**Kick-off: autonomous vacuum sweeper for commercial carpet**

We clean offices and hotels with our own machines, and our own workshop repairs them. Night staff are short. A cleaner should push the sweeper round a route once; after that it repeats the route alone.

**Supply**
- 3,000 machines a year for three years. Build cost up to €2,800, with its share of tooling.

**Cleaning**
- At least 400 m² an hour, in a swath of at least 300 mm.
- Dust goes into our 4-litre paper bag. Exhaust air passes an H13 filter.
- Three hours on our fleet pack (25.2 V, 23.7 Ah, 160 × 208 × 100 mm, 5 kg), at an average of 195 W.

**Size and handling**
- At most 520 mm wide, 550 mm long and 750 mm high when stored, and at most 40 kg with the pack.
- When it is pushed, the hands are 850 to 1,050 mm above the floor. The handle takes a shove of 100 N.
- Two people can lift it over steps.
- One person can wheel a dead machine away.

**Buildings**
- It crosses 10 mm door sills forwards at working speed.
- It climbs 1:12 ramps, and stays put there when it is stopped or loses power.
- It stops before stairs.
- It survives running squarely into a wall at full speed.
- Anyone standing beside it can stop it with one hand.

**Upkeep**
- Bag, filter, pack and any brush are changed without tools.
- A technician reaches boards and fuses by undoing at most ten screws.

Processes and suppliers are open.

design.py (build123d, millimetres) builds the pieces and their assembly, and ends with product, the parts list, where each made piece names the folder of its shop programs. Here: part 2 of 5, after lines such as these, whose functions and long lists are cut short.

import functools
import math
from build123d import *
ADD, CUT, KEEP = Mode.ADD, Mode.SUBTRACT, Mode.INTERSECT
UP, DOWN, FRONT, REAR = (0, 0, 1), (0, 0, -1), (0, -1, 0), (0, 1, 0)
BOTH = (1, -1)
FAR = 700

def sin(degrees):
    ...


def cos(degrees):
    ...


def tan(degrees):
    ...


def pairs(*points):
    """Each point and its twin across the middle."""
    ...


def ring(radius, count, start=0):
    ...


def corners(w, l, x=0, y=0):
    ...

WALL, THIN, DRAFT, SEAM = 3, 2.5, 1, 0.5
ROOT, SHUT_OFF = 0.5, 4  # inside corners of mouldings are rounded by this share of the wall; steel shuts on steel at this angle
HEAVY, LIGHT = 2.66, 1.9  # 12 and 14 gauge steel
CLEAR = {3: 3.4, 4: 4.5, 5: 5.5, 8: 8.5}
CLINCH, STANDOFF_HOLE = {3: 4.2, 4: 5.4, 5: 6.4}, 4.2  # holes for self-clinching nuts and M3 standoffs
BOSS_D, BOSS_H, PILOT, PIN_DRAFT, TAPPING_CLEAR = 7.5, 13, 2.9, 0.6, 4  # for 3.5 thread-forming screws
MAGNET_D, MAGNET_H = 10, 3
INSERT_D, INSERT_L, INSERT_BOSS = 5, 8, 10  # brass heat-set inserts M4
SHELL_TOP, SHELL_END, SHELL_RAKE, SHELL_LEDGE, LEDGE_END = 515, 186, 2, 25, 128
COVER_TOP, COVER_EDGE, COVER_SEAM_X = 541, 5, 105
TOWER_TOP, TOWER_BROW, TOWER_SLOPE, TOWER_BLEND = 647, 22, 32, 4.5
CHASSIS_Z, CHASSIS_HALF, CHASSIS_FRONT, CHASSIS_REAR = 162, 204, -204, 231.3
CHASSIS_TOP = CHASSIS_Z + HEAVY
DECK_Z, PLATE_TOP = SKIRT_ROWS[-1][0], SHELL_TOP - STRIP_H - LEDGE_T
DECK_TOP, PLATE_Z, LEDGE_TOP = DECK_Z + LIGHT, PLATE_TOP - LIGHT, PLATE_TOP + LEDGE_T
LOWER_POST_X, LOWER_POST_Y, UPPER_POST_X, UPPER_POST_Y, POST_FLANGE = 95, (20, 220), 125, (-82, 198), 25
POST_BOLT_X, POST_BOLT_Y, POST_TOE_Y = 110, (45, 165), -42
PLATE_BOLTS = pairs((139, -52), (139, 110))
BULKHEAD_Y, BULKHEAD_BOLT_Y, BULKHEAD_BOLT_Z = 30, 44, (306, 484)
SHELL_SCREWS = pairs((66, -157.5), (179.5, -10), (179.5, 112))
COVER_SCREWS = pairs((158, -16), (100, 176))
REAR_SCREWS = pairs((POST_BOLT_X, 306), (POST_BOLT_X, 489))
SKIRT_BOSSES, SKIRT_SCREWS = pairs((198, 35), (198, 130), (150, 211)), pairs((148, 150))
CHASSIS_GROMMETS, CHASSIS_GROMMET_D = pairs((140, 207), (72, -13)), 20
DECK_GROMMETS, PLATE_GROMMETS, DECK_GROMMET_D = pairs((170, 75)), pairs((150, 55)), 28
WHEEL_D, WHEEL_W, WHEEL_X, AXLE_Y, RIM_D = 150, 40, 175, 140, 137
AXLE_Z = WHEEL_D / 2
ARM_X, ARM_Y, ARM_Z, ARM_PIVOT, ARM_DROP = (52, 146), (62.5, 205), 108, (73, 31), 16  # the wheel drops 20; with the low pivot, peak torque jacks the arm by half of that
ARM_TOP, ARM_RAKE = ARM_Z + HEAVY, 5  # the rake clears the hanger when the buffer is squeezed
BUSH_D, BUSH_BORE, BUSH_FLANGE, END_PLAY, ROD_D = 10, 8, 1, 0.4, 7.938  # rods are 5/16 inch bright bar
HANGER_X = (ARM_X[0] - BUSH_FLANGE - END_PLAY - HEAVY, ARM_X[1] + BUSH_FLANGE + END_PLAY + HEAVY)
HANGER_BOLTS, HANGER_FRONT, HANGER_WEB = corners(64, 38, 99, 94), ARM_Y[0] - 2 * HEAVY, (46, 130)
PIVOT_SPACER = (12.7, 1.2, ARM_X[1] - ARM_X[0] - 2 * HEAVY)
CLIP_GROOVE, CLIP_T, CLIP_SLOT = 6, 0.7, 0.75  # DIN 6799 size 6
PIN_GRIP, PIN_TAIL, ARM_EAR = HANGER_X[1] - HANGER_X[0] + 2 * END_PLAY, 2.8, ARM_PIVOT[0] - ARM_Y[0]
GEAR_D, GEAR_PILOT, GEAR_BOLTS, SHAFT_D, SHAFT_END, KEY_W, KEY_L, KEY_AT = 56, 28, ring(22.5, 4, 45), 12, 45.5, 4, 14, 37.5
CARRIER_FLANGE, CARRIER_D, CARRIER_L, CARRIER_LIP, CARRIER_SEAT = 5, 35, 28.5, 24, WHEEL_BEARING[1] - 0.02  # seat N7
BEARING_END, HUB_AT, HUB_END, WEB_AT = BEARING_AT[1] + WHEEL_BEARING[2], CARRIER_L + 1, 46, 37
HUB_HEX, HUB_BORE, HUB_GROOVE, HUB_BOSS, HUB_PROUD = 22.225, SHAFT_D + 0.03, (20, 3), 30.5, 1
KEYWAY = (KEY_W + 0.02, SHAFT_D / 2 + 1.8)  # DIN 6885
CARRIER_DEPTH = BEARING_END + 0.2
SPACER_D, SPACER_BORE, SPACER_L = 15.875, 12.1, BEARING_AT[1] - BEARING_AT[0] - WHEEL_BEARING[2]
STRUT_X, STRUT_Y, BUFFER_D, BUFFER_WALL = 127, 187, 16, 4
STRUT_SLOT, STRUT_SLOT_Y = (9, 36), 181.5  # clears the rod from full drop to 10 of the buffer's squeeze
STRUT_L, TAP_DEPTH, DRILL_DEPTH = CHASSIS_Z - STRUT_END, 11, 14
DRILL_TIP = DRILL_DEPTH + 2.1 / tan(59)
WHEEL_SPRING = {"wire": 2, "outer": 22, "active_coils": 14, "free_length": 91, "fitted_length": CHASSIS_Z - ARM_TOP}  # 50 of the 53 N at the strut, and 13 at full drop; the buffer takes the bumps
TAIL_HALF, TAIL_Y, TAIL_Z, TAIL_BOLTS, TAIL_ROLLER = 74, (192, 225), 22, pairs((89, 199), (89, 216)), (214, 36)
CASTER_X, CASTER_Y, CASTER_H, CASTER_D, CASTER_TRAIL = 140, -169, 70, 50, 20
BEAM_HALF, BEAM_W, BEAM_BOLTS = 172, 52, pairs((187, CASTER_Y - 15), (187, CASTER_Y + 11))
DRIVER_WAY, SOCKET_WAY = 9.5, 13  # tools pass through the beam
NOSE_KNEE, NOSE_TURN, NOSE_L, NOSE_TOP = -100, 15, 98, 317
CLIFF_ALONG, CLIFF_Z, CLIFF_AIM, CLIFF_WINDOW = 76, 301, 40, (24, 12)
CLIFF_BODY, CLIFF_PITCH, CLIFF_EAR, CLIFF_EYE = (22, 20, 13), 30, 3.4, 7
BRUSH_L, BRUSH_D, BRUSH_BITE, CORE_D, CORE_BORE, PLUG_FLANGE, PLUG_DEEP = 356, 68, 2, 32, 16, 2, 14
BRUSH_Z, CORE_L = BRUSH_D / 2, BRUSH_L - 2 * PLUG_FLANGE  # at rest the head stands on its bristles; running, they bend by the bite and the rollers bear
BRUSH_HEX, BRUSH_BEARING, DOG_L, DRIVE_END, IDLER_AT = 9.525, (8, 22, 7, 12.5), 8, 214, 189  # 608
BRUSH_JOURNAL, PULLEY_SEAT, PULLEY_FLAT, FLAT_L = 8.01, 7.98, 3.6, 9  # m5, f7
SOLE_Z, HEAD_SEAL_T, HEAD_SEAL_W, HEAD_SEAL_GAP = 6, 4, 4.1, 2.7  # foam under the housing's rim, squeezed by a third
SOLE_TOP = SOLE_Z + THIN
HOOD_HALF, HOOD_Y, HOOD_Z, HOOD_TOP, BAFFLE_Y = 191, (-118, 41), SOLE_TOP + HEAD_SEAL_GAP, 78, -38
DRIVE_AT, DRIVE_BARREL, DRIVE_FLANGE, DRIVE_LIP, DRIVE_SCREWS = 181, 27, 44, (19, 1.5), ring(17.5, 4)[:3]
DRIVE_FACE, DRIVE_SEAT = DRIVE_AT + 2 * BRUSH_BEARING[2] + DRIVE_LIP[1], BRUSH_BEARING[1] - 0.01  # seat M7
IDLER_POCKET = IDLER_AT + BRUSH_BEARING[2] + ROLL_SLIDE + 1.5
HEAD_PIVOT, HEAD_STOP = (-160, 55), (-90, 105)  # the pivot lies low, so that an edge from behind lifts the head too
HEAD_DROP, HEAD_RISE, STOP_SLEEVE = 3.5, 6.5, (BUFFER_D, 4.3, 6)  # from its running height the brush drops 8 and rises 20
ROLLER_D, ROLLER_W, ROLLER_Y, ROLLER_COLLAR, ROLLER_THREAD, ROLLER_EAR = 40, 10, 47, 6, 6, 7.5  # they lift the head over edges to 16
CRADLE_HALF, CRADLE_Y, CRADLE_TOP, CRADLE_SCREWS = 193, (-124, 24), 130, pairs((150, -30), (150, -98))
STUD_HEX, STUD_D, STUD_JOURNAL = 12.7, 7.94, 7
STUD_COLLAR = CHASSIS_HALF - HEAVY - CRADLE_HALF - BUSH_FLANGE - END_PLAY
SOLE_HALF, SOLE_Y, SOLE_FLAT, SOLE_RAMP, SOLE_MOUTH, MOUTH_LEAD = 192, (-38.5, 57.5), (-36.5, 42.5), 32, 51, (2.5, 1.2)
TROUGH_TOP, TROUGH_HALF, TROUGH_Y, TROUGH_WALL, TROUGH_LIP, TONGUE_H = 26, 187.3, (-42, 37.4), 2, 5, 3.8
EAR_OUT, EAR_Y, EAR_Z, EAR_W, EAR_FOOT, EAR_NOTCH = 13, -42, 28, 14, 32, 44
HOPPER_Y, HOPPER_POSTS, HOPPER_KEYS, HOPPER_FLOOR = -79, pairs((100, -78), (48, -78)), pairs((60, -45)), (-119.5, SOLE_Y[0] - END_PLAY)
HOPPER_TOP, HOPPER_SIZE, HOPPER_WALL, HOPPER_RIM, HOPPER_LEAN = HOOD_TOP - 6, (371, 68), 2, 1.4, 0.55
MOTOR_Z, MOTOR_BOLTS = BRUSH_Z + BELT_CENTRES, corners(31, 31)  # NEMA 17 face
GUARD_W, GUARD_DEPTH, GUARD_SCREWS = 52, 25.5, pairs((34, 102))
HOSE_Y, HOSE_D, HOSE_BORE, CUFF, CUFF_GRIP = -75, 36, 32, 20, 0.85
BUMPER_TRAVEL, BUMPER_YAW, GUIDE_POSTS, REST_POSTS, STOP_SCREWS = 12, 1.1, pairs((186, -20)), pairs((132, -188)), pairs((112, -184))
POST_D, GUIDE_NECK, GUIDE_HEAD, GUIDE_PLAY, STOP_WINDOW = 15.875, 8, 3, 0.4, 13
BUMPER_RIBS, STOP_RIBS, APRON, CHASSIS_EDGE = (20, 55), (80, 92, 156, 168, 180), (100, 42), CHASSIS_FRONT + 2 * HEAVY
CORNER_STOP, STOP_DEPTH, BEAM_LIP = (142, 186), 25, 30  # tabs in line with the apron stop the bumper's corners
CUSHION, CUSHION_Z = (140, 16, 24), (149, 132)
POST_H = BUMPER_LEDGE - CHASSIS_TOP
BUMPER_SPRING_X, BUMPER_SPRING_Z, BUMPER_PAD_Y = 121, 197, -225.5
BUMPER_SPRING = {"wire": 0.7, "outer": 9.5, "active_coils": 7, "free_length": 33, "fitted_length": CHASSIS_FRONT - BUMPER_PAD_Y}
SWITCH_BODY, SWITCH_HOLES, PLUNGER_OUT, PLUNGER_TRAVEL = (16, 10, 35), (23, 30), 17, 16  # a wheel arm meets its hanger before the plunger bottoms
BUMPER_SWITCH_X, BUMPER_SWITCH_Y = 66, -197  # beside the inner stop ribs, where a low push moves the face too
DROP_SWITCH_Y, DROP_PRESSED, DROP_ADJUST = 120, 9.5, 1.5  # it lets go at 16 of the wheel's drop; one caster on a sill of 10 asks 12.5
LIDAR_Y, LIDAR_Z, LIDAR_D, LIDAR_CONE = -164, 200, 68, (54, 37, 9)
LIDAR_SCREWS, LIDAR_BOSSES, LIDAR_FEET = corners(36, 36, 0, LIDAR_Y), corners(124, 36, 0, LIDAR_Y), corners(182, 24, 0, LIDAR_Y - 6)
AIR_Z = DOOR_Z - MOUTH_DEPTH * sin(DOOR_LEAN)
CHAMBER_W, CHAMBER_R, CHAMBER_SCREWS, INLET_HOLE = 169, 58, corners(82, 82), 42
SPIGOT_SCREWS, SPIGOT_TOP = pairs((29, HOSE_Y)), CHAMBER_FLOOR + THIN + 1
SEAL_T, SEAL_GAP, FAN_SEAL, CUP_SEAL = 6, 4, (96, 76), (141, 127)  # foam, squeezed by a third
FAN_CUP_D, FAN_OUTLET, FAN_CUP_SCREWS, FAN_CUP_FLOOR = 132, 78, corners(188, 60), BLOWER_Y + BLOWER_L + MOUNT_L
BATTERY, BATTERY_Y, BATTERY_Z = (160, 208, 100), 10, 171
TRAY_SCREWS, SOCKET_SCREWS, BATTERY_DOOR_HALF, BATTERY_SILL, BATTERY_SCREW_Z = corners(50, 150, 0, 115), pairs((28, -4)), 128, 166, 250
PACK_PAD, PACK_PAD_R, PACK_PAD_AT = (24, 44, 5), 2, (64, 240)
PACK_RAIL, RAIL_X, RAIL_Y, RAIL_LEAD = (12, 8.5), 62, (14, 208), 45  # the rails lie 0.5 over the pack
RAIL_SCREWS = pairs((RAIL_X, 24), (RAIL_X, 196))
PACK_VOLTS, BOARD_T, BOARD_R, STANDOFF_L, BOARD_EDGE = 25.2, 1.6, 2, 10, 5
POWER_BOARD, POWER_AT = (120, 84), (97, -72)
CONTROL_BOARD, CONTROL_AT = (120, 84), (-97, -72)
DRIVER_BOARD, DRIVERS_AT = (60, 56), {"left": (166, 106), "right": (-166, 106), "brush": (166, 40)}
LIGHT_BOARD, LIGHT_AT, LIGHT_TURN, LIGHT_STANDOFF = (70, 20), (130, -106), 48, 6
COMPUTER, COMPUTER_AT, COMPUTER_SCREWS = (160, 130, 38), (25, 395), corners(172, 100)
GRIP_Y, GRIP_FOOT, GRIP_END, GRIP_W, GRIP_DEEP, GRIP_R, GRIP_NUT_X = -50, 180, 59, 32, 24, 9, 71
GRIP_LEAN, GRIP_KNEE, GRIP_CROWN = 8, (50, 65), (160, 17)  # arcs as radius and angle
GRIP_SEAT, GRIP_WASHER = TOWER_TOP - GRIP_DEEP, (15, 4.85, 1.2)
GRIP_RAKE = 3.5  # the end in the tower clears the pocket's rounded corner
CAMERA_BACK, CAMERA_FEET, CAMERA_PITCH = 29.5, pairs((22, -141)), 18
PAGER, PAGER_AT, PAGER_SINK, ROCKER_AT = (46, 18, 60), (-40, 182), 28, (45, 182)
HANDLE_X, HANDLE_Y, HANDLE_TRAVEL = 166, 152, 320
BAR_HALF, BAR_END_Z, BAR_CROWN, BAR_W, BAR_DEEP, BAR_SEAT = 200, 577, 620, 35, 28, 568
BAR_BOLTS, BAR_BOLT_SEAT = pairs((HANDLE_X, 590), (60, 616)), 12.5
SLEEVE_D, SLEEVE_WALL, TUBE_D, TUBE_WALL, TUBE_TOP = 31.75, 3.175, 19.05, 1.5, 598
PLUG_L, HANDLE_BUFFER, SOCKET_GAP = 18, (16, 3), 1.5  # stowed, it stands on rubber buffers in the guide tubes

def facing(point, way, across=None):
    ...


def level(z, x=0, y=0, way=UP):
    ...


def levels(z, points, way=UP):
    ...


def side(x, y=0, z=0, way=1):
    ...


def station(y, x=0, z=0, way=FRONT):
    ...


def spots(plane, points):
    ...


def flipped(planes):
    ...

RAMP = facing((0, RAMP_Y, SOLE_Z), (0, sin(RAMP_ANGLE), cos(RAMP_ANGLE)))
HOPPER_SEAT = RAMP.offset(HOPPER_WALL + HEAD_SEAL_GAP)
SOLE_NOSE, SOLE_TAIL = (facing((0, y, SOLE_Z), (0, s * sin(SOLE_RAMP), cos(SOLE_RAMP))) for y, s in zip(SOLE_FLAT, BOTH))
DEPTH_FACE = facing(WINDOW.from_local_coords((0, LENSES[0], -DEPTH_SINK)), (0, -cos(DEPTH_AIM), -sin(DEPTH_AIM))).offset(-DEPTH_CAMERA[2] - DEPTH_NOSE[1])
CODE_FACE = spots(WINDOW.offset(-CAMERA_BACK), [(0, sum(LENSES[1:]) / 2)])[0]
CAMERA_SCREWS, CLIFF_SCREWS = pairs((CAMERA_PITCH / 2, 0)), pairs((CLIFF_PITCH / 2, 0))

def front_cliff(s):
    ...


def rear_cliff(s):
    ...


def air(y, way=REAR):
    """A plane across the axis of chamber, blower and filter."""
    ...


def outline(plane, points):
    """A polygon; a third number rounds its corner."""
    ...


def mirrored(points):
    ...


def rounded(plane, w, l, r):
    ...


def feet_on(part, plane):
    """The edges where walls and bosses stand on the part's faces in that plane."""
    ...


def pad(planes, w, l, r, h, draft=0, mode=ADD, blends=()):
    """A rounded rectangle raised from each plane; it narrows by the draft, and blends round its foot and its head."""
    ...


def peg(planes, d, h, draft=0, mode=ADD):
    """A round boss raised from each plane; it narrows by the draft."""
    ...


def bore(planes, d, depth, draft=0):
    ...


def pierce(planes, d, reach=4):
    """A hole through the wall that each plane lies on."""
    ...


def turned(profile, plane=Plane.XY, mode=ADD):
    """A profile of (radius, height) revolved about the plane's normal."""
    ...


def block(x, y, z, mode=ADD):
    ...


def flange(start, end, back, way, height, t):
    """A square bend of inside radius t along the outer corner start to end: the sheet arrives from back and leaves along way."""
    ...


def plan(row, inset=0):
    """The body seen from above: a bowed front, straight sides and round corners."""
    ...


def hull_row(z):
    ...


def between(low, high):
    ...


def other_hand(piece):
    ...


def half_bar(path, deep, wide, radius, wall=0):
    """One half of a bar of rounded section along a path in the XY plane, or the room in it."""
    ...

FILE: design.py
def grip_path():
    """The middle line of an arched grip, drawn flat: from the tower over the knee to the shoulder."""
    with BuildLine(mode=Mode.PRIVATE) as path:
        crown, knee, top = GRIP_CROWN, GRIP_KNEE, TOWER_TOP - GRIP_DEEP / 2
        drop = crown[0] * (1 - cos(crown[1])) + knee[0] * (cos(crown[1]) - sin(GRIP_LEAN))
        reach = crown[0] * sin(crown[1]) + knee[0] * (cos(GRIP_LEAN) - sin(crown[1])) + (top - drop - COVER_TOP) * tan(GRIP_LEAN)
        last = Line((GRIP_END - 5, top), (GRIP_FOOT - reach, top))
        for radius, angle in (crown, knee):
            last = JernArc(last @ 1, last % 1, radius, -angle)
        Line(last @ 1, last @ 1 + (last % 1) * (top - drop - COVER_TOP + 8))
    return path.wire()


def grip_end():
    return Plane((GRIP_END + 0.1, TOWER_TOP, 0), z_dir=(1, tan(GRIP_RAKE), -tan(PIN_DRAFT)))


def grip_form(wall=0):
    with BuildPart(mode=Mode.PRIVATE) as form:
        add(half_bar(grip_path(), GRIP_DEEP, GRIP_W, GRIP_R, wall))
        pad(level(-bool(wall), GRIP_END + 0.25 + wall + 100, COVER_TOP + 0.9 * wall + 100), 200, 200, 0, 30, 0.6, KEEP)
        split(bisect_by=grip_end().offset(wall), keep=Keep.TOP)
    return form.part


GRIP_TRAPS = [(GRIP_FOOT, COVER_TOP + WALL), (GRIP_NUT_X, GRIP_SEAT + WALL + 0.3)]


def grip_half(pegs):
    dowels = [tuple(grip_path() @ share)[:2] for share in (0.3, 0.68)]
    with BuildPart() as part:
        add(grip_form())
        add(grip_form(WALL), mode=CUT)
        # Pockets for the two nuts that the halves shut in
        nuts = levels(0, [(x, y + 2.5) for x, y in GRIP_TRAPS])
        with BuildPart():
            pad(nuts, 11.4, 8.2, 0, GRIP_W / 2, -0.6)
            pad(nuts, 7, 4.8, 0, GRIP_W / 2, 0.6, CUT)
            add(grip_form(1), mode=KEEP)
        pad(nuts, 8.3, 5, 0, 4.8, 0.6, CUT)
        pierce([station(y + 2, x) for x, y in GRIP_TRAPS], CLEAR[5], 6)
        peg(levels(0, dowels), 6.5 - 2 * pegs, GRIP_W / 2 - 1, -0.6)
        if pegs:
            peg(levels(0, dowels, DOWN), 2.9, 3, DRAFT)
        else:
            bore(levels(0, dowels), 3, GRIP_W / 2 - WALL, 0.6)
    return part.part


def make_grip_half_a():
    return grip_half(True)


def make_grip_half_b():
    return other_hand(grip_half(False))


BAR_SOCKETS = [station(BAR_SEAT + SOCKET_GAP, s * HANDLE_X, 0, REAR) for s in BOTH]


def handle_form(wall=0):
    arc = Edge.make_three_point_arc((-BAR_HALF, BAR_END_Z), (0, BAR_CROWN), (BAR_HALF, BAR_END_Z))
    with BuildPart(mode=Mode.PRIVATE) as form:
        add(half_bar(Wire([arc]), BAR_DEEP, BAR_W, GRIP_R + 1, wall))
        for end, way in ((0, 1), (1, -1)):
            inward = (arc % end) * way
            split(bisect_by=Plane(origin=arc @ end + inward * (wall + 0.5), z_dir=inward + Vector(DOWN) * tan(6)), keep=Keep.TOP)
            tip = form.faces().sort_by(Axis.X)[-end]
            fillet(tip.edges().sort_by(Axis.Z)[1:], 8 - wall)
    return form.part


def make_handle_half():
    with BuildPart() as part:
        add(handle_form())
        peg(BAR_SOCKETS, TUBE_D + 2 * WALL, 20 - SOCKET_GAP)
        between(0, FAR)
        add(handle_form(WALL), mode=CUT)
        peg(levels(0, BAR_BOLTS), 9, BAR_BOLT_SEAT - 2, -DRAFT)
        peg(levels(BAR_BOLT_SEAT - 2.5, BAR_BOLTS), 12.5, 6, -DRAFT)
        bore(BAR_SOCKETS, TUBE_D + 0.1, TUBE_TOP - BAR_SEAT - SOCKET_GAP + 0.3)
        bore(levels(0, BAR_BOLTS), CLEAR[4] + 0.2, BAR_W, PIN_DRAFT)
        with BuildSketch(*levels(BAR_BOLT_SEAT, BAR_BOLTS)):
            RegularPolygon(3.6, 6, major_radius=False)
        extrude(amount=8, taper=-DRAFT, mode=CUT)
    return part.part


# Frame


def board_holes(size, at=(0, 0)):
    return corners(size[0] - 2 * BOARD_EDGE, size[1] - 2 * BOARD_EDGE, *at)


BOARD_POSTS = [*board_holes(POWER_BOARD, POWER_AT), *board_holes(CONTROL_BOARD, CONTROL_AT), *(p for at in DRIVERS_AT.values() for p in board_holes(DRIVER_BOARD, at))]
LIGHT_HOLES = pairs((LIGHT_BOARD[0] / 2 - BOARD_EDGE, 4))
LIGHTS = [facing((s * LIGHT_AT[0], LIGHT_AT[1], PLATE_Z + LIGHT_STANDOFF), UP, (cos(LIGHT_TURN), s * sin(LIGHT_TURN), 0)) for s in BOTH]
LIGHT_POSTS = [tuple(p.origin)[:2] for board in LIGHTS for p in spots(board, LIGHT_HOLES)]
BUMPER_SWITCH_SCREWS = pairs(*[(BUMPER_SWITCH_X, BUMPER_SWITCH_Y + k) for k in SWITCH_HOLES])
POST_BOLTS = pairs(*[(POST_BOLT_X, y) for y in POST_BOLT_Y])
HEAD_STUDS = [HEAD_PIVOT, HEAD_STOP]


def make_chassis():
    t, half, ear = HEAVY, CHASSIS_HALF - 2 * HEAVY, 12
    with BuildPart() as part:
        extrude(outline(level(CHASSIS_Z), mirrored([(half, CHASSIS_EDGE, 8), (half, 198), (172, CHASSIS_REAR - 2 * t)])), t)
        flange((-160, CHASSIS_REAR, CHASSIS_TOP), (160, CHASSIS_REAR, CHASSIS_TOP), FRONT, DOWN, 31, t)
        flange(*[(s * APRON[0], CHASSIS_FRONT, CHASSIS_TOP) for s in BOTH], REAR, DOWN, APRON[1], t)
        for s in BOTH:
            flange(*[(s * BUMPER_SPRING_X + k * 15, CHASSIS_FRONT, CHASSIS_Z) for k in BOTH], REAR, UP, BUMPER_SPRING_Z + 8 - CHASSIS_Z, t)
            flange(*[(s * x, CHASSIS_FRONT, CHASSIS_TOP) for x in CORNER_STOP], REAR, DOWN, STOP_DEPTH, t)
            x, lip = s * CHASSIS_HALF, CHASSIS_TOP - 15
            flange((x, -186, CHASSIS_TOP), (x, 192, CHASSIS_TOP), (-s, 0, 0), DOWN, 15, t)
            (first, low), (last, high) = HEAD_STUDS
            extrude(outline(side(x - s * t / 2), [(first - 22, lip), (first - ear, low - ear, 8), (first + ear, low - ear, 8), (last + ear, high - ear, 8), (last + 22, lip)]), t / 2, both=True)
            pierce(spots(side(x), HEAD_STUDS), CLEAR[5])
            pierce(spots(rear_cliff(s), CLIFF_SCREWS), 3)
        pierce([station(CHASSIS_FRONT, s * BUMPER_SPRING_X, BUMPER_SPRING_Z) for s in BOTH] + spots(station(CHASSIS_REAR), SKIRT_SCREWS), CLINCH[4])
        for points, d in (
            ([*pairs(*HANGER_BOLTS, (STRUT_X, STRUT_Y), (HANDLE_X, HANDLE_Y)), *POST_BOLTS, *GUIDE_POSTS, *REST_POSTS], CLEAR[5]),
            ([*BEAM_BOLTS, *STOP_SCREWS, *TAIL_BOLTS], CLINCH[5]),
            (BOARD_POSTS, STANDOFF_HOLE),
            (BUMPER_SWITCH_SCREWS, CLEAR[3]),
            ([*TRAY_SCREWS, *SOCKET_SCREWS], CLINCH[4]),
            (LIDAR_FEET, CLEAR[4]),
            (CHASSIS_GROMMETS, CHASSIS_GROMMET_D),
            ([(0, HOSE_Y)], HOSE_D + 20),
        ):
            pierce(levels(CHASSIS_Z, points), d)
    return part.part


def make_left_lower_post():
    t, x, (front, rear) = LIGHT, LOWER_POST_X, LOWER_POST_Y
    with BuildPart() as part:
        block((x, x + t), (front, rear - 2 * t), (CHASSIS_TOP + 2 * t, DECK_Z - 2 * t))
        for z, back in ((CHASSIS_TOP, UP), (DECK_Z, DOWN)):
            flange((x, front, z), (x, rear - 18, z), back, (1, 0, 0), POST_FLANGE, t)
            pierce(levels(z, POST_BOLTS[::2]), CLINCH[5])
        flange((x, rear, BATTERY_SCREW_Z - 20), (x, rear, BATTERY_SCREW_Z + 20), FRONT, (1, 0, 0), POST_FLANGE, t)
        pierce(station(rear, POST_BOLT_X, BATTERY_SCREW_Z), CLINCH[4])
        # A tab, bent inward, stops the pack before its socket does
        (pad_w, pad_h, pad_t), (pad_x, pad_z) = PACK_PAD, PACK_PAD_AT
        face, edges = BATTERY_Y - pad_t - t, [pad_z + s * (pad_h / 2 + 2) for s in BOTH]
        block((x, x + t), (face + 2 * t, front), edges)
        flange(*[(x + t, face, z) for z in edges], REAR, (-1, 0, 0), x + t - pad_x + pad_w / 2, t)
        pad([side(x - 1, y, (CHASSIS_TOP + DECK_Z) / 2) for y in (70, 150)], 56, 60, 12, 4, mode=CUT)
    return part.part


def make_right_lower_post():
    return other_hand(make_left_lower_post())


def make_deck():
    with BuildPart() as part:
        extrude(plan(hull_row(DECK_Z), WALL + 1), LIGHT)
        for points, d in (
            (POST_BOLTS, CLEAR[5]),
            (pairs((POST_BOLT_X, POST_TOE_Y)), CLINCH[5]),
            (SKIRT_BOSSES, TAPPING_CLEAR),
            (pairs((HANDLE_X, HANDLE_Y)), SLEEVE_D + 0.4),
            (DECK_GROMMETS, DECK_GROMMET_D),
            ([(0, HOSE_Y)], HOSE_D + 1 + 2 * ROOT * THIN),
            (SPIGOT_SCREWS, CLINCH[4]),
            (RAIL_SCREWS, CLEAR[4]),
        ):
            pierce(levels(DECK_Z, points), d)
        pad(level(DECK_Z - 1, 0, 112), 150, 150, 20, 4, mode=CUT)
        # Windows for the front cliff sensors
        for eye in (front_cliff(s).offset(CLIFF_EYE) for s in BOTH):
            crossing = eye.origin - eye.y_dir * ((CLIFF_Z - DECK_Z - LIGHT / 2) / cos(CLIFF_AIM))
            pad(facing(crossing, UP, eye.z_dir).offset(-LIGHT), *CLIFF_WINDOW[::-1], 4, 2 * LIGHT, mode=CUT)
    return part.part


def make_left_upper_post():
    t, x, (front, rear) = LIGHT, UPPER_POST_X, UPPER_POST_Y
    with BuildPart() as part:
        block((x - t, x), (front, rear - 2 * t), (DECK_TOP + 2 * t, PLATE_Z - 2 * t))
        flange((x, front, DECK_TOP), (x, rear - 18, DECK_TOP), UP, (-1, 0, 0), POST_FLANGE, t)
        for start, end in ((front, -36), (84, LEDGE_END)):
            flange((x - t, start, PLATE_Z), (x - t, end, PLATE_Z), DOWN, (1, 0, 0), POST_FLANGE, t)
        flange((x, rear, DECK_TOP + 12), (x, rear, PLATE_Z - 7), FRONT, (-1, 0, 0), POST_FLANGE, t)
        # A nose, bent outward, carries the cliff sensor
        tip = Vector(x, NOSE_KNEE) + Vector(sin(NOSE_TURN), -cos(NOSE_TURN)) * NOSE_L
        nose = [(x, front), (x, NOSE_KNEE, t), (tip.X, tip.Y), (tip.X - t * cos(NOSE_TURN), tip.Y - t * sin(NOSE_TURN)), (x - t, NOSE_KNEE - t * tan(NOSE_TURN / 2), 2 * t), (x - t, front)]
        extrude(outline(level(NOSE_TOP), nose), DECK_TOP + 2 * t - NOSE_TOP)
        pierce(spots(front_cliff(1), CLIFF_SCREWS), CLINCH[3])
        pierce(levels(DECK_TOP, [*POST_BOLTS[::2], (POST_BOLT_X, POST_TOE_Y)]), CLEAR[5])
        pierce(levels(PLATE_Z, PLATE_BOLTS[::2]), CLINCH[5])
        pierce(spots(station(rear), [*REAR_SCREWS[::2], (POST_BOLT_X, AIR_Z)]), CLINCH[4])
        pierce([side(x, BULKHEAD_BOLT_Y, z) for z in BULKHEAD_BOLT_Z], CLEAR[4])
        pad(side(x - 3, *COMPUTER_AT), 130, 110, 20, 4, mode=CUT)
        pad(side(x - 3, 152, COMPUTER_AT[1]), 46, 150, 15, 4, mode=CUT)
    return part.part


def make_right_upper_post():
    with BuildPart() as part:
        add(other_hand(make_left_upper_post()))
        pierce(spots(side(-UPPER_POST_X, *COMPUTER_AT), COMPUTER_SCREWS), CLINCH[4])
    return part.part


def make_bulkhead():
    t, half, low, high = LIGHT, UPPER_POST_X - LIGHT, BULKHEAD_BOLT_Z[0] - 12, BULKHEAD_BOLT_Z[1] + 14
    with BuildPart() as part:
        block((2 * t - half, half - 2 * t), (BULKHEAD_Y, BULKHEAD_Y + t), (low, high))
        for s in BOTH:
            flange((s * half, BULKHEAD_Y, low), (s * half, BULKHEAD_Y, high), (-s, 0, 0), REAR, 22, t)
            pierce([side(s * half, BULKHEAD_BOLT_Y, z) for z in BULKHEAD_BOLT_Z], CLINCH[4])
        pierce(air(BULKHEAD_Y), FAN_SEAL[1])
        pierce(spots(air(BULKHEAD_Y), CHAMBER_SCREWS + FAN_CUP_SCREWS), CLINCH[4])
    return part.part


def make_top_plate():
    with BuildPart() as part:
        extrude(plan(hull_row(PLATE_Z), 9), LIGHT)
        pad(level(PLATE_Z - 1, 0, 15), 200, 260, 30, 4, mode=CUT)
        pad(level(PLATE_Z - 1, ROCKER_AT[0], ROCKER_AT[1] - 5), 30, 26, 8, 4, mode=CUT)
        for points, d in ((PLATE_BOLTS, CLEAR[5]), (COVER_SCREWS, CLINCH[5]), (SHELL_SCREWS, CLINCH[4]), (LIGHT_POSTS, STANDOFF_HOLE), (pairs((HANDLE_X, HANDLE_Y)), SLEEVE_D + 0.4), (PLATE_GROMMETS, DECK_GROMMET_D)):
            pierce(levels(PLATE_Z, points), d)
    return part.part


def hat(half, y, web, foot, brim, t):
    """A top-hat section across x: its web's outer face lies at height web, its feet at height foot."""
    way = 1 if foot > web else -1
    block((2 * t - half, half - 2 * t), y, (web, web + way * t))
    for s in BOTH:
        flange((s * half, y[0], web), (s * half, y[1], web), (-s, 0, 0), (0, 0, way), abs(foot - web) - 2 * t, t)
        flange((s * (half - t), y[0], foot), (s * (half - t), y[1], foot), (0, 0, -way), (s, 0, 0), brim, t)


def make_caster_beam():
    with BuildPart() as part:
        hat(BEAM_HALF, (CHASSIS_EDGE, CHASSIS_EDGE + BEAM_W), CASTER_H, CHASSIS_Z, 27, HEAVY)
        flange(*[(s * (BEAM_HALF - 9), CHASSIS_FRONT, CASTER_H) for s in BOTH], REAR, UP, BEAM_LIP, HEAVY)
        pierce(levels(CASTER_H, pairs((CASTER_X, CASTER_Y))), CLEAR[8])
        pierce(levels(CASTER_H, LIDAR_FEET), DRIVER_WAY)
        pierce(levels(CASTER_H, STOP_SCREWS), SOCKET_WAY)
        pierce(levels(CHASSIS_Z, BEAM_BOLTS), CLEAR[5])
    return part.part


def tail_roller(s, z=0):
    return side(s * (TAIL_HALF + z), *TAIL_ROLLER, s)


def make_tail_bracket():
    with BuildPart() as part:
        hat(TAIL_HALF, TAIL_Y, TAIL_Z, CHASSIS_Z, 27, HEAVY)
        pierce([tail_roller(s) for s in BOTH], CLINCH[5])
        pierce(levels(CHASSIS_Z, TAIL_BOLTS), CLEAR[5])
    return part.part


def make_bumper_cushion():
    length, high, thick = CUSHION
    with BuildPart() as part:
        pad(Plane.XY, length, high, 0, thick)
    return part.part


def make_lidar_bracket():
    with BuildPart() as part:
        hat(78, (LIDAR_Y - 28, LIDAR_Y + 28), LIDAR_Z, CHASSIS_TOP, 23, LIGHT)
        pierce(levels(LIDAR_Z, LIDAR_SCREWS), CLEAR[3])
        pierce(levels(LIDAR_Z, LIDAR_BOSSES), CLEAR[4])
        pierce(levels(CHASSIS_TOP, LIDAR_FEET), CLINCH[4])
    return part.part


def make_camera_bracket():
    """A foot, a leg for the code camera, and a head bent forward for the depth camera."""
    t, faces = LIGHT, (level(COVER_TOP + LIGHT), CODE_FACE, DEPTH_FACE)

    def edge(depth, radius):
        foot, leg, head = (face.offset(-depth) for face in faces)
        knees, tip = [a.intersect(b).position for a, b in ((foot, leg), (leg, head))], head.from_local_coords((0, 11))
        return [(CAMERA_FEET[0][1] - 8, foot.origin.Z), *((knee.Y, knee.Z, radius) for knee in knees), (tip.Y, tip.Z)]

    with BuildPart() as part:
        extrude(outline(side(0), edge(0, t) + edge(t, 2 * t)[::-1]), 30, both=True)
        for face in faces[1:]:
            pierce(spots(face, CAMERA_SCREWS), CLEAR[3])
            pierce(face, 9)
        pierce(levels(COVER_TOP, CAMERA_FEET), CLEAR[4])
    return part.part


TRAY_H, TRAY_Y = 50, BATTERY_Y + BATTERY[1] / 2
TRAY_CUT = facing((0, BATTERY_Y + BATTERY[1] - 2, CHASSIS_TOP), (0, -cos(20), -sin(20)))


def tray_form(inset=0, mode=ADD):
    (w, l, _), wall = BATTERY, THIN - inset
    pad(level(CHASSIS_TOP + inset, 0, TRAY_Y + 10), w + 1.6 + 2 * wall, l + 21 + 2 * wall, 2 + wall, TRAY_H, -DRAFT, mode, [ROOT * THIN + wall])


def socket_notch(more=0, mode=CUT):
    pad(level(CHASSIS_TOP + THIN + 2 - more, 0, BATTERY_Y), 46 + 2 * more, 80, 0, TRAY_H, -SHUT_OFF, mode)


def make_battery_tray():
    with BuildPart() as part:
        tray_form()
        tray_form(THIN, CUT)
        pad(levels(CHASSIS_TOP + 1, pairs((45, TRAY_Y))), THIN, BATTERY[1] - 12, 1, BATTERY_Z - CHASSIS_TOP - 1, 2)
        split(bisect_by=TRAY_CUT, keep=Keep.TOP)
        socket_notch()
        pierce(levels(CHASSIS_TOP, TRAY_SCREWS), CLEAR[4])
        pierce(levels(CHASSIS_TOP, pairs(*HANGER_BOLTS[2:])), 12)
    return part.part


def make_battery_rail():
    """Keeps the pack down in its tray; the mitred end leads it in."""
    (wide, high), (front, rear) = PACK_RAIL, RAIL_Y
    lead = high / 2 * tan(RAIL_LEAD)
    with BuildPart() as part:
        extrude(outline(side(0), [(front, 0), (front, -high), (rear - lead, -high), (rear + lead, 0)]), wide / 2, both=True)
        bore([level(0, 0, y, DOWN) for _, y in RAIL_SCREWS[::2]], 4, high)
    return part.part


def make_battery_pad():
    w, h, t = PACK_PAD
    with BuildPart() as part:
        pad(Plane.XY, w, h, PACK_PAD_R, t)
    return part.part


# Wheel modules, whose round pieces lie along z from the arm's outer face


def make_left_wheel_arm():
    t, (inner, outer), (front, rear) = HEAVY, ARM_X, ARM_Y
    lip, low, toe, brow = ARM_TOP - 8, AXLE_Z - 31, ARM_PIVOT[1] - ARM_EAR, front + ARM_RAKE
    with BuildPart() as part:
        extrude(outline(level(ARM_Z), [(inner + 2 * t, brow), (outer - 2 * t, brow), (outer - 2 * t, rear, 3), (108, rear, 8), (inner, 130, 3), (inner, front + 36, 2), (inner + 2 * t, front + 36)]), t)
        flange((outer, brow, ARM_TOP), (outer, AXLE_Y + 31, ARM_TOP), (-1, 0, 0), DOWN, 8, t)
        extrude(outline(side(outer - t), [(brow, lip), (front, toe - 2, 10), (AXLE_Y + 31, low, 25), (AXLE_Y + 31, lip)]), t)
        flange((inner, brow, ARM_TOP), (inner, front + 30, ARM_TOP), (1, 0, 0), DOWN, 8, t)
        extrude(outline(side(inner), [(brow, lip), (front, toe, 10), (front + 23, toe, 10), (front + 30, lip)]), t)
        pierce([side(x, *ARM_PIVOT) for x in ARM_X], BUSH_D)
        pierce(side(outer, AXLE_Y, AXLE_Z), GEAR_PILOT + 0.3)
        pierce(spots(side(outer, AXLE_Y, AXLE_Z), GEAR_BOLTS), CLEAR[5])
        pad(level(ARM_Z - 1, STRUT_X, STRUT_SLOT_Y), *STRUT_SLOT, FAR, 5, mode=CUT)
    return part.part


def make_right_wheel_arm():
    return other_hand(make_left_wheel_arm())


DROP_SWITCH_Z = ARM_TOP + PLUNGER_OUT - DROP_PRESSED


def make_wheel_hanger():
    t, half, front, rear = HEAVY, (HANGER_X[1] - HANGER_X[0]) / 2, ARM_Y[0], DROP_SWITCH_Y + 10
    lip, toe = CHASSIS_Z - 2 * t, ARM_PIVOT[1] - ARM_EAR
    slot = SWITCH_HOLES[1] - SWITCH_HOLES[0] + CLEAR[3] + 2 * DROP_ADJUST  # the drop switch is set in it
    with BuildPart() as part:
        # The web ahead of the arm takes side loads
        block((2 * t - half, half - 2 * t), (HANGER_FRONT, HANGER_FRONT + t), HANGER_WEB)
        pad(station(HANGER_FRONT, 0, sum(HANGER_WEB) / 2, REAR), 56, 50, 12, t, mode=CUT)
        for s in BOTH:
            flange(*[(s * half, HANGER_FRONT, z) for z in HANGER_WEB], (-s, 0, 0), REAR, 8, t)
            extrude(outline(side(s * (half - t / 2)), [(front, lip), (front, toe, 10), (front + 23, toe, 10), (front + 42, 98, 30), (rear, 122, 10), (rear, lip)]), t / 2, both=True)
            flange((s * half, front, CHASSIS_Z), (s * half, rear, CHASSIS_Z), DOWN, (-s, 0, 0), 28, t)
            pierce(side(s * half, *ARM_PIVOT), BUSH_BORE)
            pad(side(s * half, DROP_SWITCH_Y, DROP_SWITCH_Z + sum(SWITCH_HOLES) / 2, -s), CLEAR[3], slot, 2, t, mode=CUT)
        pierce(levels(CHASSIS_Z, [(x - sum(HANGER_X) / 2, y) for x, y in HANGER_BOLTS]), CLINCH[5])
    return part.part


def make_pivot_spacer():
    return tube(*PIVOT_SPACER)


def make_pivot_pin():
    r, groove, end = ROD_D / 2, PIN_GRIP / 2, PIN_GRIP / 2 + PIN_TAIL
    half = [(r, groove), (CLIP_GROOVE / 2, groove), (CLIP_GROOVE / 2, groove + CLIP_SLOT), (r, groove + CLIP_SLOT), (r, end - 0.5), (r - 0.5, end), (0, end)]
    with BuildPart() as part:
        turned([(u, -v) for u, v in half[::-1]] + half)
    return part.part

def blind_thread(plane):
    """An M5 hole with the rest of its tap drill and the drill's point."""
    turned([(0, 0), (2.5, 0), (2.5, TAP_DEPTH), (2.1, TAP_DEPTH), (2.1, DRILL_DEPTH), (0, DRILL_TIP)], plane, CUT)


def make_strut_rod():
    with BuildPart() as part:
        peg(Plane.XY, ROD_D, STRUT_L)
        chamfer(part.edges().filter_by(GeomType.CIRCLE), 0.3)
        blind_thread(Plane.XY)
        blind_thread(level(STRUT_L, way=DOWN))
    return part.part


def tube(d, wall, length):
    with BuildPart() as part:
        with BuildSketch():
            Circle(d / 2)
            Circle(d / 2 - wall, mode=CUT)
        extrude(amount=length)
    return part.part


def make_strut_buffer():
    return tube(BUFFER_D, BUFFER_WALL, WHEEL_SPRING["fitted_length"])


def make_stop_sleeve():
    return tube(*STOP_SLEEVE)


def make_wheel_spring():
    return tube(WHEEL_SPRING["outer"], WHEEL_SPRING["wire"], WHEEL_SPRING["fitted_length"])


def make_bumper_spring():
    return tube(BUMPER_SPRING["outer"], BUMPER_SPRING["wire"], BUMPER_SPRING["fitted_length"])


def make_bearing_carrier():
    seat, lip, barrel, rim = CARRIER_SEAT / 2, CARRIER_LIP / 2, CARRIER_D / 2, GEAR_D / 2
    with BuildPart() as part:
        turned([(seat + 0.5, 0), (rim - 0.5, 0), (rim, 0.5), (rim, CARRIER_FLANGE), (barrel, CARRIER_FLANGE), (barrel, CARRIER_L - 0.5), (barrel - 0.5, CARRIER_L), (lip, CARRIER_L), (lip, CARRIER_DEPTH), (seat, CARRIER_DEPTH), (seat, 0.5)])
        bore(levels(0, GEAR_BOLTS), CLEAR[5], CARRIER_FLANGE)
    return part.part


def make_bearing_spacer(length=SPACER_L):
    return tube(SPACER_D, (SPACER_D - SPACER_BORE) / 2, length)


def make_hub_spacer():
    return make_bearing_spacer(HUB_AT - BEARING_END)


def hub_form():
    """A hexagon that carries the torque into the wheel, with a groove that keeps it there."""
    root, width = HUB_GROOVE
    with BuildPart(mode=Mode.PRIVATE) as form:
        hexagon(level(HUB_AT), HUB_HEX, HUB_END - HUB_AT)
        turned([(root / 2, 0), (HUB_HEX, 0), (HUB_HEX, width), (root / 2, width)], level(WEB_AT - width / 2), CUT)
    return form.part


def make_wheel_hub():
    with BuildPart() as part:
        add(hub_form())
        turned([(0, HUB_AT), (HUB_BORE / 2 + 0.5, HUB_AT), (HUB_BORE / 2, HUB_AT + 0.5), (HUB_BORE / 2, HUB_END), (0, HUB_END)], mode=CUT)
        block((0, KEYWAY[1]), (-KEYWAY[0] / 2, KEYWAY[0] / 2), (HUB_AT, HUB_END), CUT)
    return part.part


TREAD_AT = WHEEL_X - ARM_X[1]
RIM_FACE = [(RIM_D / 2 - 0.5, TREAD_AT - WHEEL_W / 2), (RIM_D / 2, WEB_AT), (RIM_D / 2 - 0.5, TREAD_AT + WHEEL_W / 2)]


def make_wheel():
    inside, low, high = RIM_D / 2 - 3.6, WEB_AT - WALL / 2, WEB_AT + WALL / 2
    boss, start, end, root = HUB_BOSS / 2, HUB_AT + HUB_PROUD, HUB_END - HUB_PROUD, ROOT * WALL
    with BuildPart() as part:
        turned([(0, start), (boss - 0.15, start), (boss, low, root), (inside, low, root), (inside + 0.5, RIM_FACE[0][1]), *RIM_FACE, (inside + 0.3, RIM_FACE[2][1]), (inside, high, root), (boss, high, root), (boss - 0.15, end), (0, end)])
        pad([facing((x, y, WEB_AT), UP, (x, y, 0)) for x, y in ring(40, 8)], 52.5, 2.2, 0, end - WEB_AT, DRAFT)
        add(hub_form(), mode=CUT)
    return part.part


def make_tyre():
    r = WHEEL_D / 2
    with BuildPart() as part:
        turned([*RIM_FACE, (r - 0.5, RIM_FACE[2][1], 4), (r, TREAD_AT), (r - 0.5, RIM_FACE[0][1], 4)])
        for s, start in ((1, 0), (-1, 10)):
            bore([facing((x, y, TREAD_AT + 3 * s), (0, 0, s), (x, y, 0)) for x, y in ring(r + 0.5, 18, start)], 5, WHEEL_W / 2, -2)
    return part.part


def make_guide_post():
    """A spool: the bumper's ledge runs between its shoulder and its head."""
    r, neck, head = POST_D / 2, GUIDE_NECK / 2, POST_H + WALL + GUIDE_PLAY
    with BuildPart() as part:
        turned([(0, 0), (r, 0), (r, POST_H), (neck, POST_H), (neck, head), (r, head), (r, head + GUIDE_HEAD - 1), (r - 1, head + GUIDE_HEAD), (0, head + GUIDE_HEAD)])
        blind_thread(Plane.XY)
    return part.part


def make_rest_post():
    with BuildPart() as part:
        peg(Plane.XY, POST_D, POST_H)
        chamfer(part.edges().sort_by(Axis.Z)[-1], 1)
        blind_thread(Plane.XY)
    return part.part


# Brush head


def hood_form(inset=0):
    (front, rear), low, top = HOOD_Y, HOOD_Z - bool(inset), HOOD_TOP - inset
    lean = (top - low) * tan(DRAFT)
    with BuildPart(mode=Mode.PRIVATE) as form:
        extrude(outline(side(0), [(front + inset, low), (rear - inset, low), (rear - inset - lean, top, 38 - inset), (front + inset + lean, top, 6 - inset)]), 200, both=True)
        extrude(outline(station(0), mirrored([(HOOD_HALF - inset, low), (HOOD_HALF - inset - 2 * lean, 2 * top - low)])), 200, both=True, mode=KEEP)
        ends = form.faces().sort_by(Axis.X)
        fillet([edge for end in (ends[0], ends[-1]) for edge in end.edges().sort_by(Axis.Z)[1:]], ROOT * WALL if inset else WALL)
    return form.part


def arch(x, radius, low=HOOD_Z):
    """A round-headed slot about the brush's axis, open downward."""
    with BuildSketch(side(x, 0, BRUSH_Z), mode=Mode.PRIVATE) as sketch:
        foot = radius + (BRUSH_Z - low) * tan(DRAFT)
        with BuildLine():
            ThreePointArc((radius, 0), (0, radius), (-radius, 0))
            Polyline((-radius, 0), (-foot, low - BRUSH_Z), (foot, low - BRUSH_Z), (radius, 0))
        make_face()
    return sketch.sketch


EARS = [*(facing((s * (HOOD_HALF + EAR_OUT), EAR_Y, EAR_Z), UP, (s, 0, 0)) for s in BOTH), facing((0, HOOD_Y[1] + EAR_OUT, EAR_Z), UP, REAR)]


def ear_outline(ear, z, reach, more=0):
    half = EAR_W / 2 + more
    return outline(ear.offset(z - EAR_Z), [(-reach, -half), (half, -half, half - 0.5), (half, half, half - 0.5), (-reach, half)])


def ears(z, h, reach):
    """The three tongues of the thumb screws, from height z up; they reach so far toward the chamber."""
    for ear in EARS:
        extrude(ear_outline(ear, z, reach), h)


def roller_plane(s, z=0):
    return side(s * (CRADLE_HALF + z), ROLLER_Y, BRUSH_BITE + ROLLER_D / 2, s)


def make_brush_housing():
    seat, drive, drop = BRUSH_BEARING[1] / 2, side(HOOD_HALF, 0, BRUSH_Z), EAR_Z - HOOD_Z
    with BuildPart() as part:
        add(hood_form())
        with BuildPart():
            extrude(arch(0, seat + THIN), -FAR)
            pad(level(HOOD_Z), 2 * (IDLER_POCKET + THIN), 60, 0, 40, 0.6, KEEP)
        peg(flipped(drive), DRIVE_FLANGE, 2)
        # Lugs for the sole plate's thumb screws; under each, the wall is drafted the other way
        ears(EAR_Z, WALL, EAR_OUT + WALL)
        peg(EARS, INSERT_BOSS, INSERT_L + 3, DRAFT)
        for ear in EARS:
            pad(spots(ear, [(-12, 0)]), 18, 2.2, 0, INSERT_L + 3, DRAFT)
            rows = ((-drop, -EAR_OUT, EAR_W / 2 + drop * tan(SHUT_OFF)), (0, drop * tan(DRAFT) - EAR_OUT, EAR_W / 2))
            loft([outline(ear.offset(z), [(-EAR_OUT - 1, -half), (out, -half), (out, half), (-EAR_OUT - 1, half)]) for z, out, half in rows], ruled=True)
        peg(level(HOOD_TOP - 1, 0, HOSE_Y), HOSE_D + 0.3, CUFF + 5, 0.6)
        add(hood_form(WALL), mode=CUT)
        bore(EARS, INSERT_D, INSERT_L + 1)
        split(bisect_by=HOPPER_SEAT, keep=Keep.TOP)
        bore(level(HOOD_TOP - WALL - 1, 0, HOSE_Y), HOSE_BORE + 0.3, CUFF + 10, 0.6)
        pierce(drive, DRIVE_BARREL + 0.15)
        pierce(spots(drive, DRIVE_SCREWS), CLEAR[3])
        # The idler's bearing goes up into a pocket that is long enough for the roll to slide off its dog
        with BuildPart(mode=CUT):
            extrude(arch(0, seat + 0.05, HOOD_Z - 1), -FAR)
            pad(level(HOOD_Z - 1), 2 * IDLER_POCKET, 60, 0, 40, 0.6, KEEP)
        # A baffle strips the debris into the hopper; its two fins pass only the hopper's open side
        pad(level(HOOD_TOP - 1, 0, BAFFLE_Y, DOWN), 2 * HOOD_HALF - 5, 2.2, 0, 20, 0.6)
        pad(levels(HOOD_TOP - 1, HOPPER_KEYS, DOWN), 2.2, 2 * (BAFFLE_Y - HOPPER_KEYS[0][1]), 0, 20, 0.6)
        peg(levels(HOOD_TOP - 1, CRADLE_SCREWS, DOWN), BOSS_D, BOSS_H - 1, DRAFT)
        bore(levels(HOOD_TOP, CRADLE_SCREWS, DOWN), PILOT, BOSS_H, PIN_DRAFT)
        bore(levels(HOOD_TOP - WALL - 1, HOPPER_POSTS), 15, 5, 3)
    return part.part


TROUGH_R, MOUTH_HALF, RAIL_HOLLOW, SOLE_TONGUE = BRUSH_D / 2 + 1.5, TROUGH_HALF - 3.2, 9.5, HOOD_HALF + EAR_OUT + EAR_W / 2
BLADE_Y, BLADE_L, BLADE_T, BLADE_ROOT, BLADE_RIB = 33, BRUSH_L + 4, 1.5, 4.8, 4.4
BLADE_SECTION = [(y + s * BLADE_T / 2, z) for s in BOTH for y, z in ((0, BLADE_ROOT), (0, -0.5), (1.8, -3.5))[::-s]]


def trough(more=0):
    """The room of the roll between the rails, open to the floor."""
    with BuildPart(mode=Mode.PRIVATE) as form:
        peg(side(-FAR / 2, 0, BRUSH_Z), 2 * (TROUGH_R + more), FAR)
        pad(level(SOLE_Z), FAR, SOLE_MOUTH + 2 * more, 0, 10, -5)
        pad(level(SOLE_Z), 2 * (MOUTH_HALF + more), FAR, 0, BRUSH_Z - SOLE_Z, -DRAFT, KEEP)
    return form.part


def make_brush_trough():
    """Two rails that follow the roll, tied by end cheeks. The sole plate is welded under them, and closes them into boxes."""
    seat, width, (front, rear), wall = BRUSH_BEARING[1] / 2, BRUSH_BEARING[2], TROUGH_Y, TROUGH_WALL
    with BuildPart() as part:
        pad(level(TROUGH_TOP, 0, (front + rear) / 2, DOWN), 2 * TROUGH_HALF, rear - front, 2, TROUGH_TOP - SOLE_TOP, DRAFT)
        # A lip leads the debris over the hopper's edge, and a rebate bears on the hopper's seal
        pad(level(TROUGH_TOP, 0, front, DOWN), HOPPER_SIZE[0] - 30, 2 * TROUGH_LIP, 2, wall, DRAFT)
        with BuildPart(mode=CUT):
            pad(level(SOLE_TOP, 0, SOLE_Y[0] - 5), FAR, 10, 0, 10, DRAFT)
            split(bisect_by=HOPPER_SEAT, keep=Keep.BOTTOM)
        # A saddle holds the idler's bearing up and locates the roll; the other end floats on its dog
        pad(level(TROUGH_TOP, -IDLER_AT - width / 2, 0, DOWN), width + 7, 2 * seat - 0.4, 1, 4.5, DRAFT)
        bore(side(0.15 - IDLER_AT, 0, BRUSH_Z, -1), 2 * seat + 0.05, width + 0.3)
        bore(side(BRUSH_L / 2, 0, BRUSH_Z), DRIVE_BARREL + 0.6, HOOD_HALF - BRUSH_L / 2)
        add(trough(), mode=CUT)
        with BuildPart(mode=CUT):
            for y, high in ((SOLE_Y[0] - 0.2, TROUGH_TOP - SOLE_TOP - wall), (rear - wall, RAIL_HOLLOW)):
                pad(level(SOLE_TOP, 0, y / 2), 2 * MOUTH_HALF, abs(y), 0, high, DRAFT)
            add(trough(wall), mode=CUT)
    return part.part


def ear_post(ear, start=0, thick=WALL):
    """The leaning wall that carries an ear, outside the seal. Its foot is wide, and lies toward the roll at the sides."""
    shift, wide = ear.y_dir.Y * ((EAR_FOOT - EAR_W) / 2 - 1), EAR_FOOT if ear.origin.X else EAR_NOTCH
    rows = ((SOLE_Z, shift, wide), (SOLE_TOP, shift, wide), (EAR_Z - WALL, 0, EAR_W), (EAR_Z, 0, EAR_W))
    out = lambda z: 2 * END_PLAY - EAR_OUT + (z - SOLE_Z) * tan(DRAFT) + start + thick / 2
    loft([rounded(spots(ear.offset(z - EAR_Z), [(out(z), v)])[0], thick, w, 0) for z, v, w in rows], ruled=True)


def make_sole_plate():
    """The closed face that glides on the pile: flat about the mouth, with a ramp behind it for edges met in reverse."""
    (front, rear), knee, half = SOLE_Y, SOLE_FLAT[1], BRUSH_BEARING[1] / 2 + WALL + 1
    inner_knee, (lead, lip) = knee - THIN * tan(SOLE_RAMP / 2), MOUTH_LEAD
    with BuildPart() as part:
        extrude(outline(side(0), [(front, SOLE_Z), (rear, SOLE_Z), (rear, SOLE_TOP + (rear - inner_knee) * tan(SOLE_RAMP)), (inner_knee, SOLE_TOP), (front, SOLE_TOP)]), SOLE_HALF, both=True)
        block((-EAR_NOTCH / 2, EAR_NOTCH / 2), (knee, rear), (0, EAR_Z), CUT)
        # A tongue, swept behind, closes the idler's pocket
        extrude(outline(level(SOLE_Z), [(-SOLE_HALF, -half - 2), (-SOLE_TONGUE, -half), (-SOLE_TONGUE, half), (-SOLE_HALF, half + SOLE_TONGUE - SOLE_HALF)]), THIN)
        for ear in EARS:
            ear_post(ear)
        ears(EAR_Z - WALL, WALL, EAR_OUT - WALL)
        for ramp in (SOLE_NOSE, SOLE_TAIL):
            split(bisect_by=ramp, keep=Keep.TOP)
        # Two ribs locate the trough for welding; the rear one holds the blade in its groove
        pad(level(SOLE_TOP, 0, front + 0.8), 2 * MOUTH_HALF - END_PLAY, 1.6, 0, TONGUE_H, DRAFT)
        pad(level(SOLE_TOP, 0, BLADE_Y), 2 * MOUTH_HALF - END_PLAY, BLADE_RIB, 0, TONGUE_H, DRAFT)
        pad(level(SOLE_Z, 0, BLADE_Y), BLADE_L + 1, BLADE_T + 0.15, 0, BLADE_ROOT, PIN_DRAFT, CUT)
        pad(level(SOLE_Z + lip), 2 * MOUTH_HALF, SOLE_MOUTH, 0, THIN - lip, -5, CUT)
        extrude(outline(side(0), mirrored([(SOLE_MOUTH / 2 + lead, SOLE_Z), (SOLE_MOUTH / 2, SOLE_Z + lip)])), MOUTH_HALF, both=True, mode=CUT)
        pierce(EARS, CLEAR[4])
    return part.part


def sole_seal_outline():
    """Along the housing's rim: the drive side, the rear, and round the idler's pocket."""

    def edge(out):
        x, y, pocket, half = HOOD_HALF + out, HOOD_Y[1] + 0.2 + out, IDLER_POCKET + WALL + out, BRUSH_BEARING[1] / 2 + WALL + out
        return [(x, SOLE_Y[0] + 0.3), (x, y, 0.5), (-x, y, 0.5), (-x, half, 0.5), (-pocket, half, 0.5), (-pocket, -half, 0.5), (-x, -half, 0.5), (-x, SOLE_Y[0] + 0.3)]

    return edge(0.2) + edge(0.2 - HEAD_SEAL_W)[::-1]


def make_sole_seal():
    with BuildPart() as part:
        extrude(outline(Plane.XY, sole_seal_outline()), HEAD_SEAL_T)
    return part.part


def make_trailing_blade():
    with BuildPart() as part:
        extrude(outline(side(0), BLADE_SECTION), BLADE_L / 2, both=True)
    return part.part


HOPPER_POCKETS, POCKET, POST_BORE, POST_TAPER = corners(286, 26, 0, HOPPER_Y), (36, 18, 6, 26), 10.5, 4
HOPPER_SEAL, HOPPER_SEAL_R = (2 * HOOD_HALF + 0.6, 81.6), (1, 4)
HOPPER_SEAL_AT = facing(RAMP.offset(HOPPER_WALL).intersect(Axis((0, sum(HOPPER_FLOOR) / 2, 0), UP)), RAMP.z_dir)


def make_hopper():
    """Its floor runs out into a flange, which the magnets and the suction press on the seal."""
    (w, l), wall, rim, seat, (front, rear) = HOPPER_SIZE, HOPPER_WALL, HOPPER_RIM, HOOD_TOP - MAGNET_H, HOPPER_FLOOR
    top, root = level(HOPPER_TOP, 0, HOPPER_Y, DOWN), ROOT * HOPPER_WALL
    with BuildPart() as part:
        pad(top, w, l, 4, HOPPER_TOP - SOLE_Z, -HOPPER_LEAN)
        pad(top, w - 2 * rim, l - 2 * rim, 4 - rim, HOPPER_TOP - SOLE_Z, HOPPER_LEAN, CUT)
        extrude(outline(station(HOPPER_Y + l / 2), mirrored([(w / 2 - 12, TROUGH_TOP - TROUGH_WALL - 0.8, 3), (w / 2 - 8, HOPPER_TOP + 1)])), 6, both=True, mode=CUT)
        # Finger pockets to pinch from below, and hollow posts that carry the magnets
        pad(levels(SOLE_Z + 1, HOPPER_POCKETS), POCKET[0] + 2 * wall, POCKET[1] + 2 * wall, POCKET[2] + wall, POCKET[3] + wall - 1, DRAFT, blends=(0, root + wall))
        peg(levels(seat + 2, HOPPER_POSTS, DOWN), 14, seat + 1 - SOLE_Z, -POST_TAPER)
        split(bisect_by=RAMP.offset(wall / 2), keep=Keep.TOP)
        with BuildPart():
            pad(level(SOLE_Z, 0, (front + rear) / 2), 2 * (HOOD_HALF + END_PLAY), rear - front, 1, TROUGH_TOP)
            split(bisect_by=RAMP, keep=Keep.TOP)
            split(bisect_by=RAMP.offset(wall), keep=Keep.BOTTOM)
        fillet(feet_on(part, RAMP.offset(wall)), root)
        pad(levels(SOLE_Z, HOPPER_POCKETS), *POCKET, DRAFT, CUT, (0, root))
        for post in levels(seat - wall, HOPPER_POSTS, DOWN):
            turned([(0, 0), (POST_BORE / 2, 0, root), (POST_BORE / 2 + seat * tan(POST_TAPER), seat), (0, seat)], post, CUT)
        fillet([edge for mouth in part.faces().filter_by(RAMP).sort_by(SortBy.AREA)[-1].inner_wires() for edge in mouth.edges()], root + wall)
        bore(levels(seat, HOPPER_POSTS), MAGNET_D + 0.1, MAGNET_H)
    return part.part


def make_hopper_seal():
    (w, l), (outer, inner) = HOPPER_SEAL, HOPPER_SEAL_R
    with BuildPart() as part:
        pad(Plane.XY, w, l, outer, HEAD_SEAL_T)
        pad(Plane.XY, w - 2 * HEAD_SEAL_W, l - 2 * HEAD_SEAL_W, inner, HEAD_SEAL_T, mode=CUT)
    return part.part


def make_head_cradle():
    t, (front, rear), half, lip = LIGHT, CRADLE_Y, CRADLE_HALF - 2 * LIGHT, HOOD_TOP + 8
    slack, (pivot_y, pivot_z), stop = 0.3, HEAD_PIVOT, Vector(HEAD_STOP) - Vector(HEAD_PIVOT)
    toe, heel = BRUSH_BITE + ROLLER_D / 2 - ROLLER_EAR, ROLLER_Y + ROLLER_EAR
    # Each cheek has a leg for its roller, and a nose that reaches down to the pivot
    leg = [(rear + 3, lip), (rear + 3, BRUSH_Z, 10), (ROLLER_Y - ROLLER_EAR, toe, 7), (heel, toe, ROLLER_EAR), (heel, lip, 20), (GUARD_SCREWS[0][0] + 7, CRADLE_TOP, 10)]
    nose = [(HEAD_STOP[0] - 14, CRADLE_TOP, 20), (pivot_y - 13, pivot_z + 14, 15), (pivot_y - 13, pivot_z - 12, 10), (pivot_y + 12, pivot_z - 12, 10), (front - 3, pivot_z + 10, 10), (front - 3, lip)]
    with BuildPart() as part:
        extrude(outline(level(HOOD_TOP), mirrored([(half, front), (half, rear), (half - 22, rear, 4), (half - 50, -16, 15)])), t)
        for s in BOTH:
            x = s * CRADLE_HALF
            flange((x, front, HOOD_TOP), (x, rear, HOOD_TOP), (-s, 0, 0), UP, 8, t)
            extrude(outline(side(x - s * t / 2), leg + nose), t / 2, both=True)
            pierce(side(x, *HEAD_PIVOT), BUSH_D)
            pierce(roller_plane(s), CLINCH[5])
            with BuildSketch(side(x, *HEAD_PIVOT)):
                with BuildLine():
                    bearing, short = math.degrees(math.atan2(stop.Y, stop.X)), math.degrees(slack / stop.length)
                    track = CenterArc((0, 0), stop.length, bearing + HEAD_DROP - short, 2 * short - HEAD_DROP - HEAD_RISE)
                SlotArc(track, BUFFER_D + 2 * slack)
            extrude(amount=3, both=True, mode=CUT)
        motor = side(CRADLE_HALF, 0, MOTOR_Z)
        pierce(motor, 23.5)
        pad(spots(motor.offset(-3), MOTOR_BOLTS), CLEAR[3], CLEAR[3] + 1.2, 2, 4, mode=CUT)  # slots tension the belt
        pierce(spots(side(CRADLE_HALF), GUARD_SCREWS), CLINCH[3])
        pierce(levels(HOOD_TOP, CRADLE_SCREWS), CLEAR[4])
        pierce(level(HOOD_TOP, 0, HOSE_Y), HOSE_D + 12)
    return part.part


def make_head_stud():
    r = STUD_D / 2
    with BuildPart() as part:
        with BuildSketch():
            RegularPolygon(STUD_HEX / 2, 6, major_radius=False)
        extrude(amount=STUD_COLLAR)
        turned([(0, STUD_COLLAR), (r, STUD_COLLAR), (r, STUD_COLLAR + STUD_JOURNAL - 0.5), (r - 0.5, STUD_COLLAR + STUD_JOURNAL), (0, STUD_COLLAR + STUD_JOURNAL)])
        bore(Plane.XY, 5, STUD_COLLAR + STUD_JOURNAL)
    return part.part


DOG_AT, IDLER_ROOT, IDLER_END = BRUSH_L / 2 - DOG_L, BRUSH_L / 2 - PLUG_DEEP, IDLER_AT + BRUSH_BEARING[2] + 0.5


def dog(start, end):
    """A length of hexagon bar with a lead-in."""
    hexagon(level(start), BRUSH_HEX, end - start)
    peg(level(start), BRUSH_HEX - 1, end - start, -45, KEEP)


def make_brush_shaft():
    """It stays in the head with its pulley, and drives the roll by its hexagon."""
    r, seat = BRUSH_JOURNAL / 2, PULLEY_SEAT / 2
    with BuildPart() as part:
        dog(DOG_AT, DRIVE_AT)
        turned([(0, DRIVE_AT), (r, DRIVE_AT), (r, DRIVE_FACE), (seat, DRIVE_FACE + 0.2), (seat, DRIVE_END - 0.5), (seat - 0.5, DRIVE_END), (0, DRIVE_END)])
        block((PULLEY_FLAT, r), (-r, r), (DRIVE_END - FLAT_L, DRIVE_END), CUT)
    return part.part


def make_idler_stub():
    r = BRUSH_JOURNAL / 2
    with BuildPart() as part:
        dog(IDLER_ROOT, IDLER_AT)
        turned([(0, IDLER_AT), (r, IDLER_AT), (r, IDLER_END - 0.5), (r - 0.5, IDLER_END), (0, IDLER_END)])
    return part.part


def make_brush_carrier():
    """A lip between its two bearings locates the shaft both ways."""
    seat, lip, barrel, rim, nose = DRIVE_SEAT / 2, DRIVE_LIP[0] / 2, DRIVE_BARREL / 2, DRIVE_FLANGE / 2, DRIVE_AT
    with BuildPart() as part:
        turned([(lip, nose), (barrel - 0.5, nose), (barrel, nose + 0.5), (barrel, HOOD_HALF), (rim, HOOD_HALF), (rim, DRIVE_FACE - 0.5), (rim - 0.5, DRIVE_FACE), (lip, DRIVE_FACE)])
        for end in (level(nose), level(DRIVE_FACE, way=DOWN)):
            turned([(0, 0), (seat + 0.5, 0), (seat, 0.5), (seat, BRUSH_BEARING[2]), (0, BRUSH_BEARING[2])], end, CUT)
        bore(levels(HOOD_HALF, DRIVE_SCREWS), 3, DRIVE_FACE - HOOD_HALF)
    return part.part
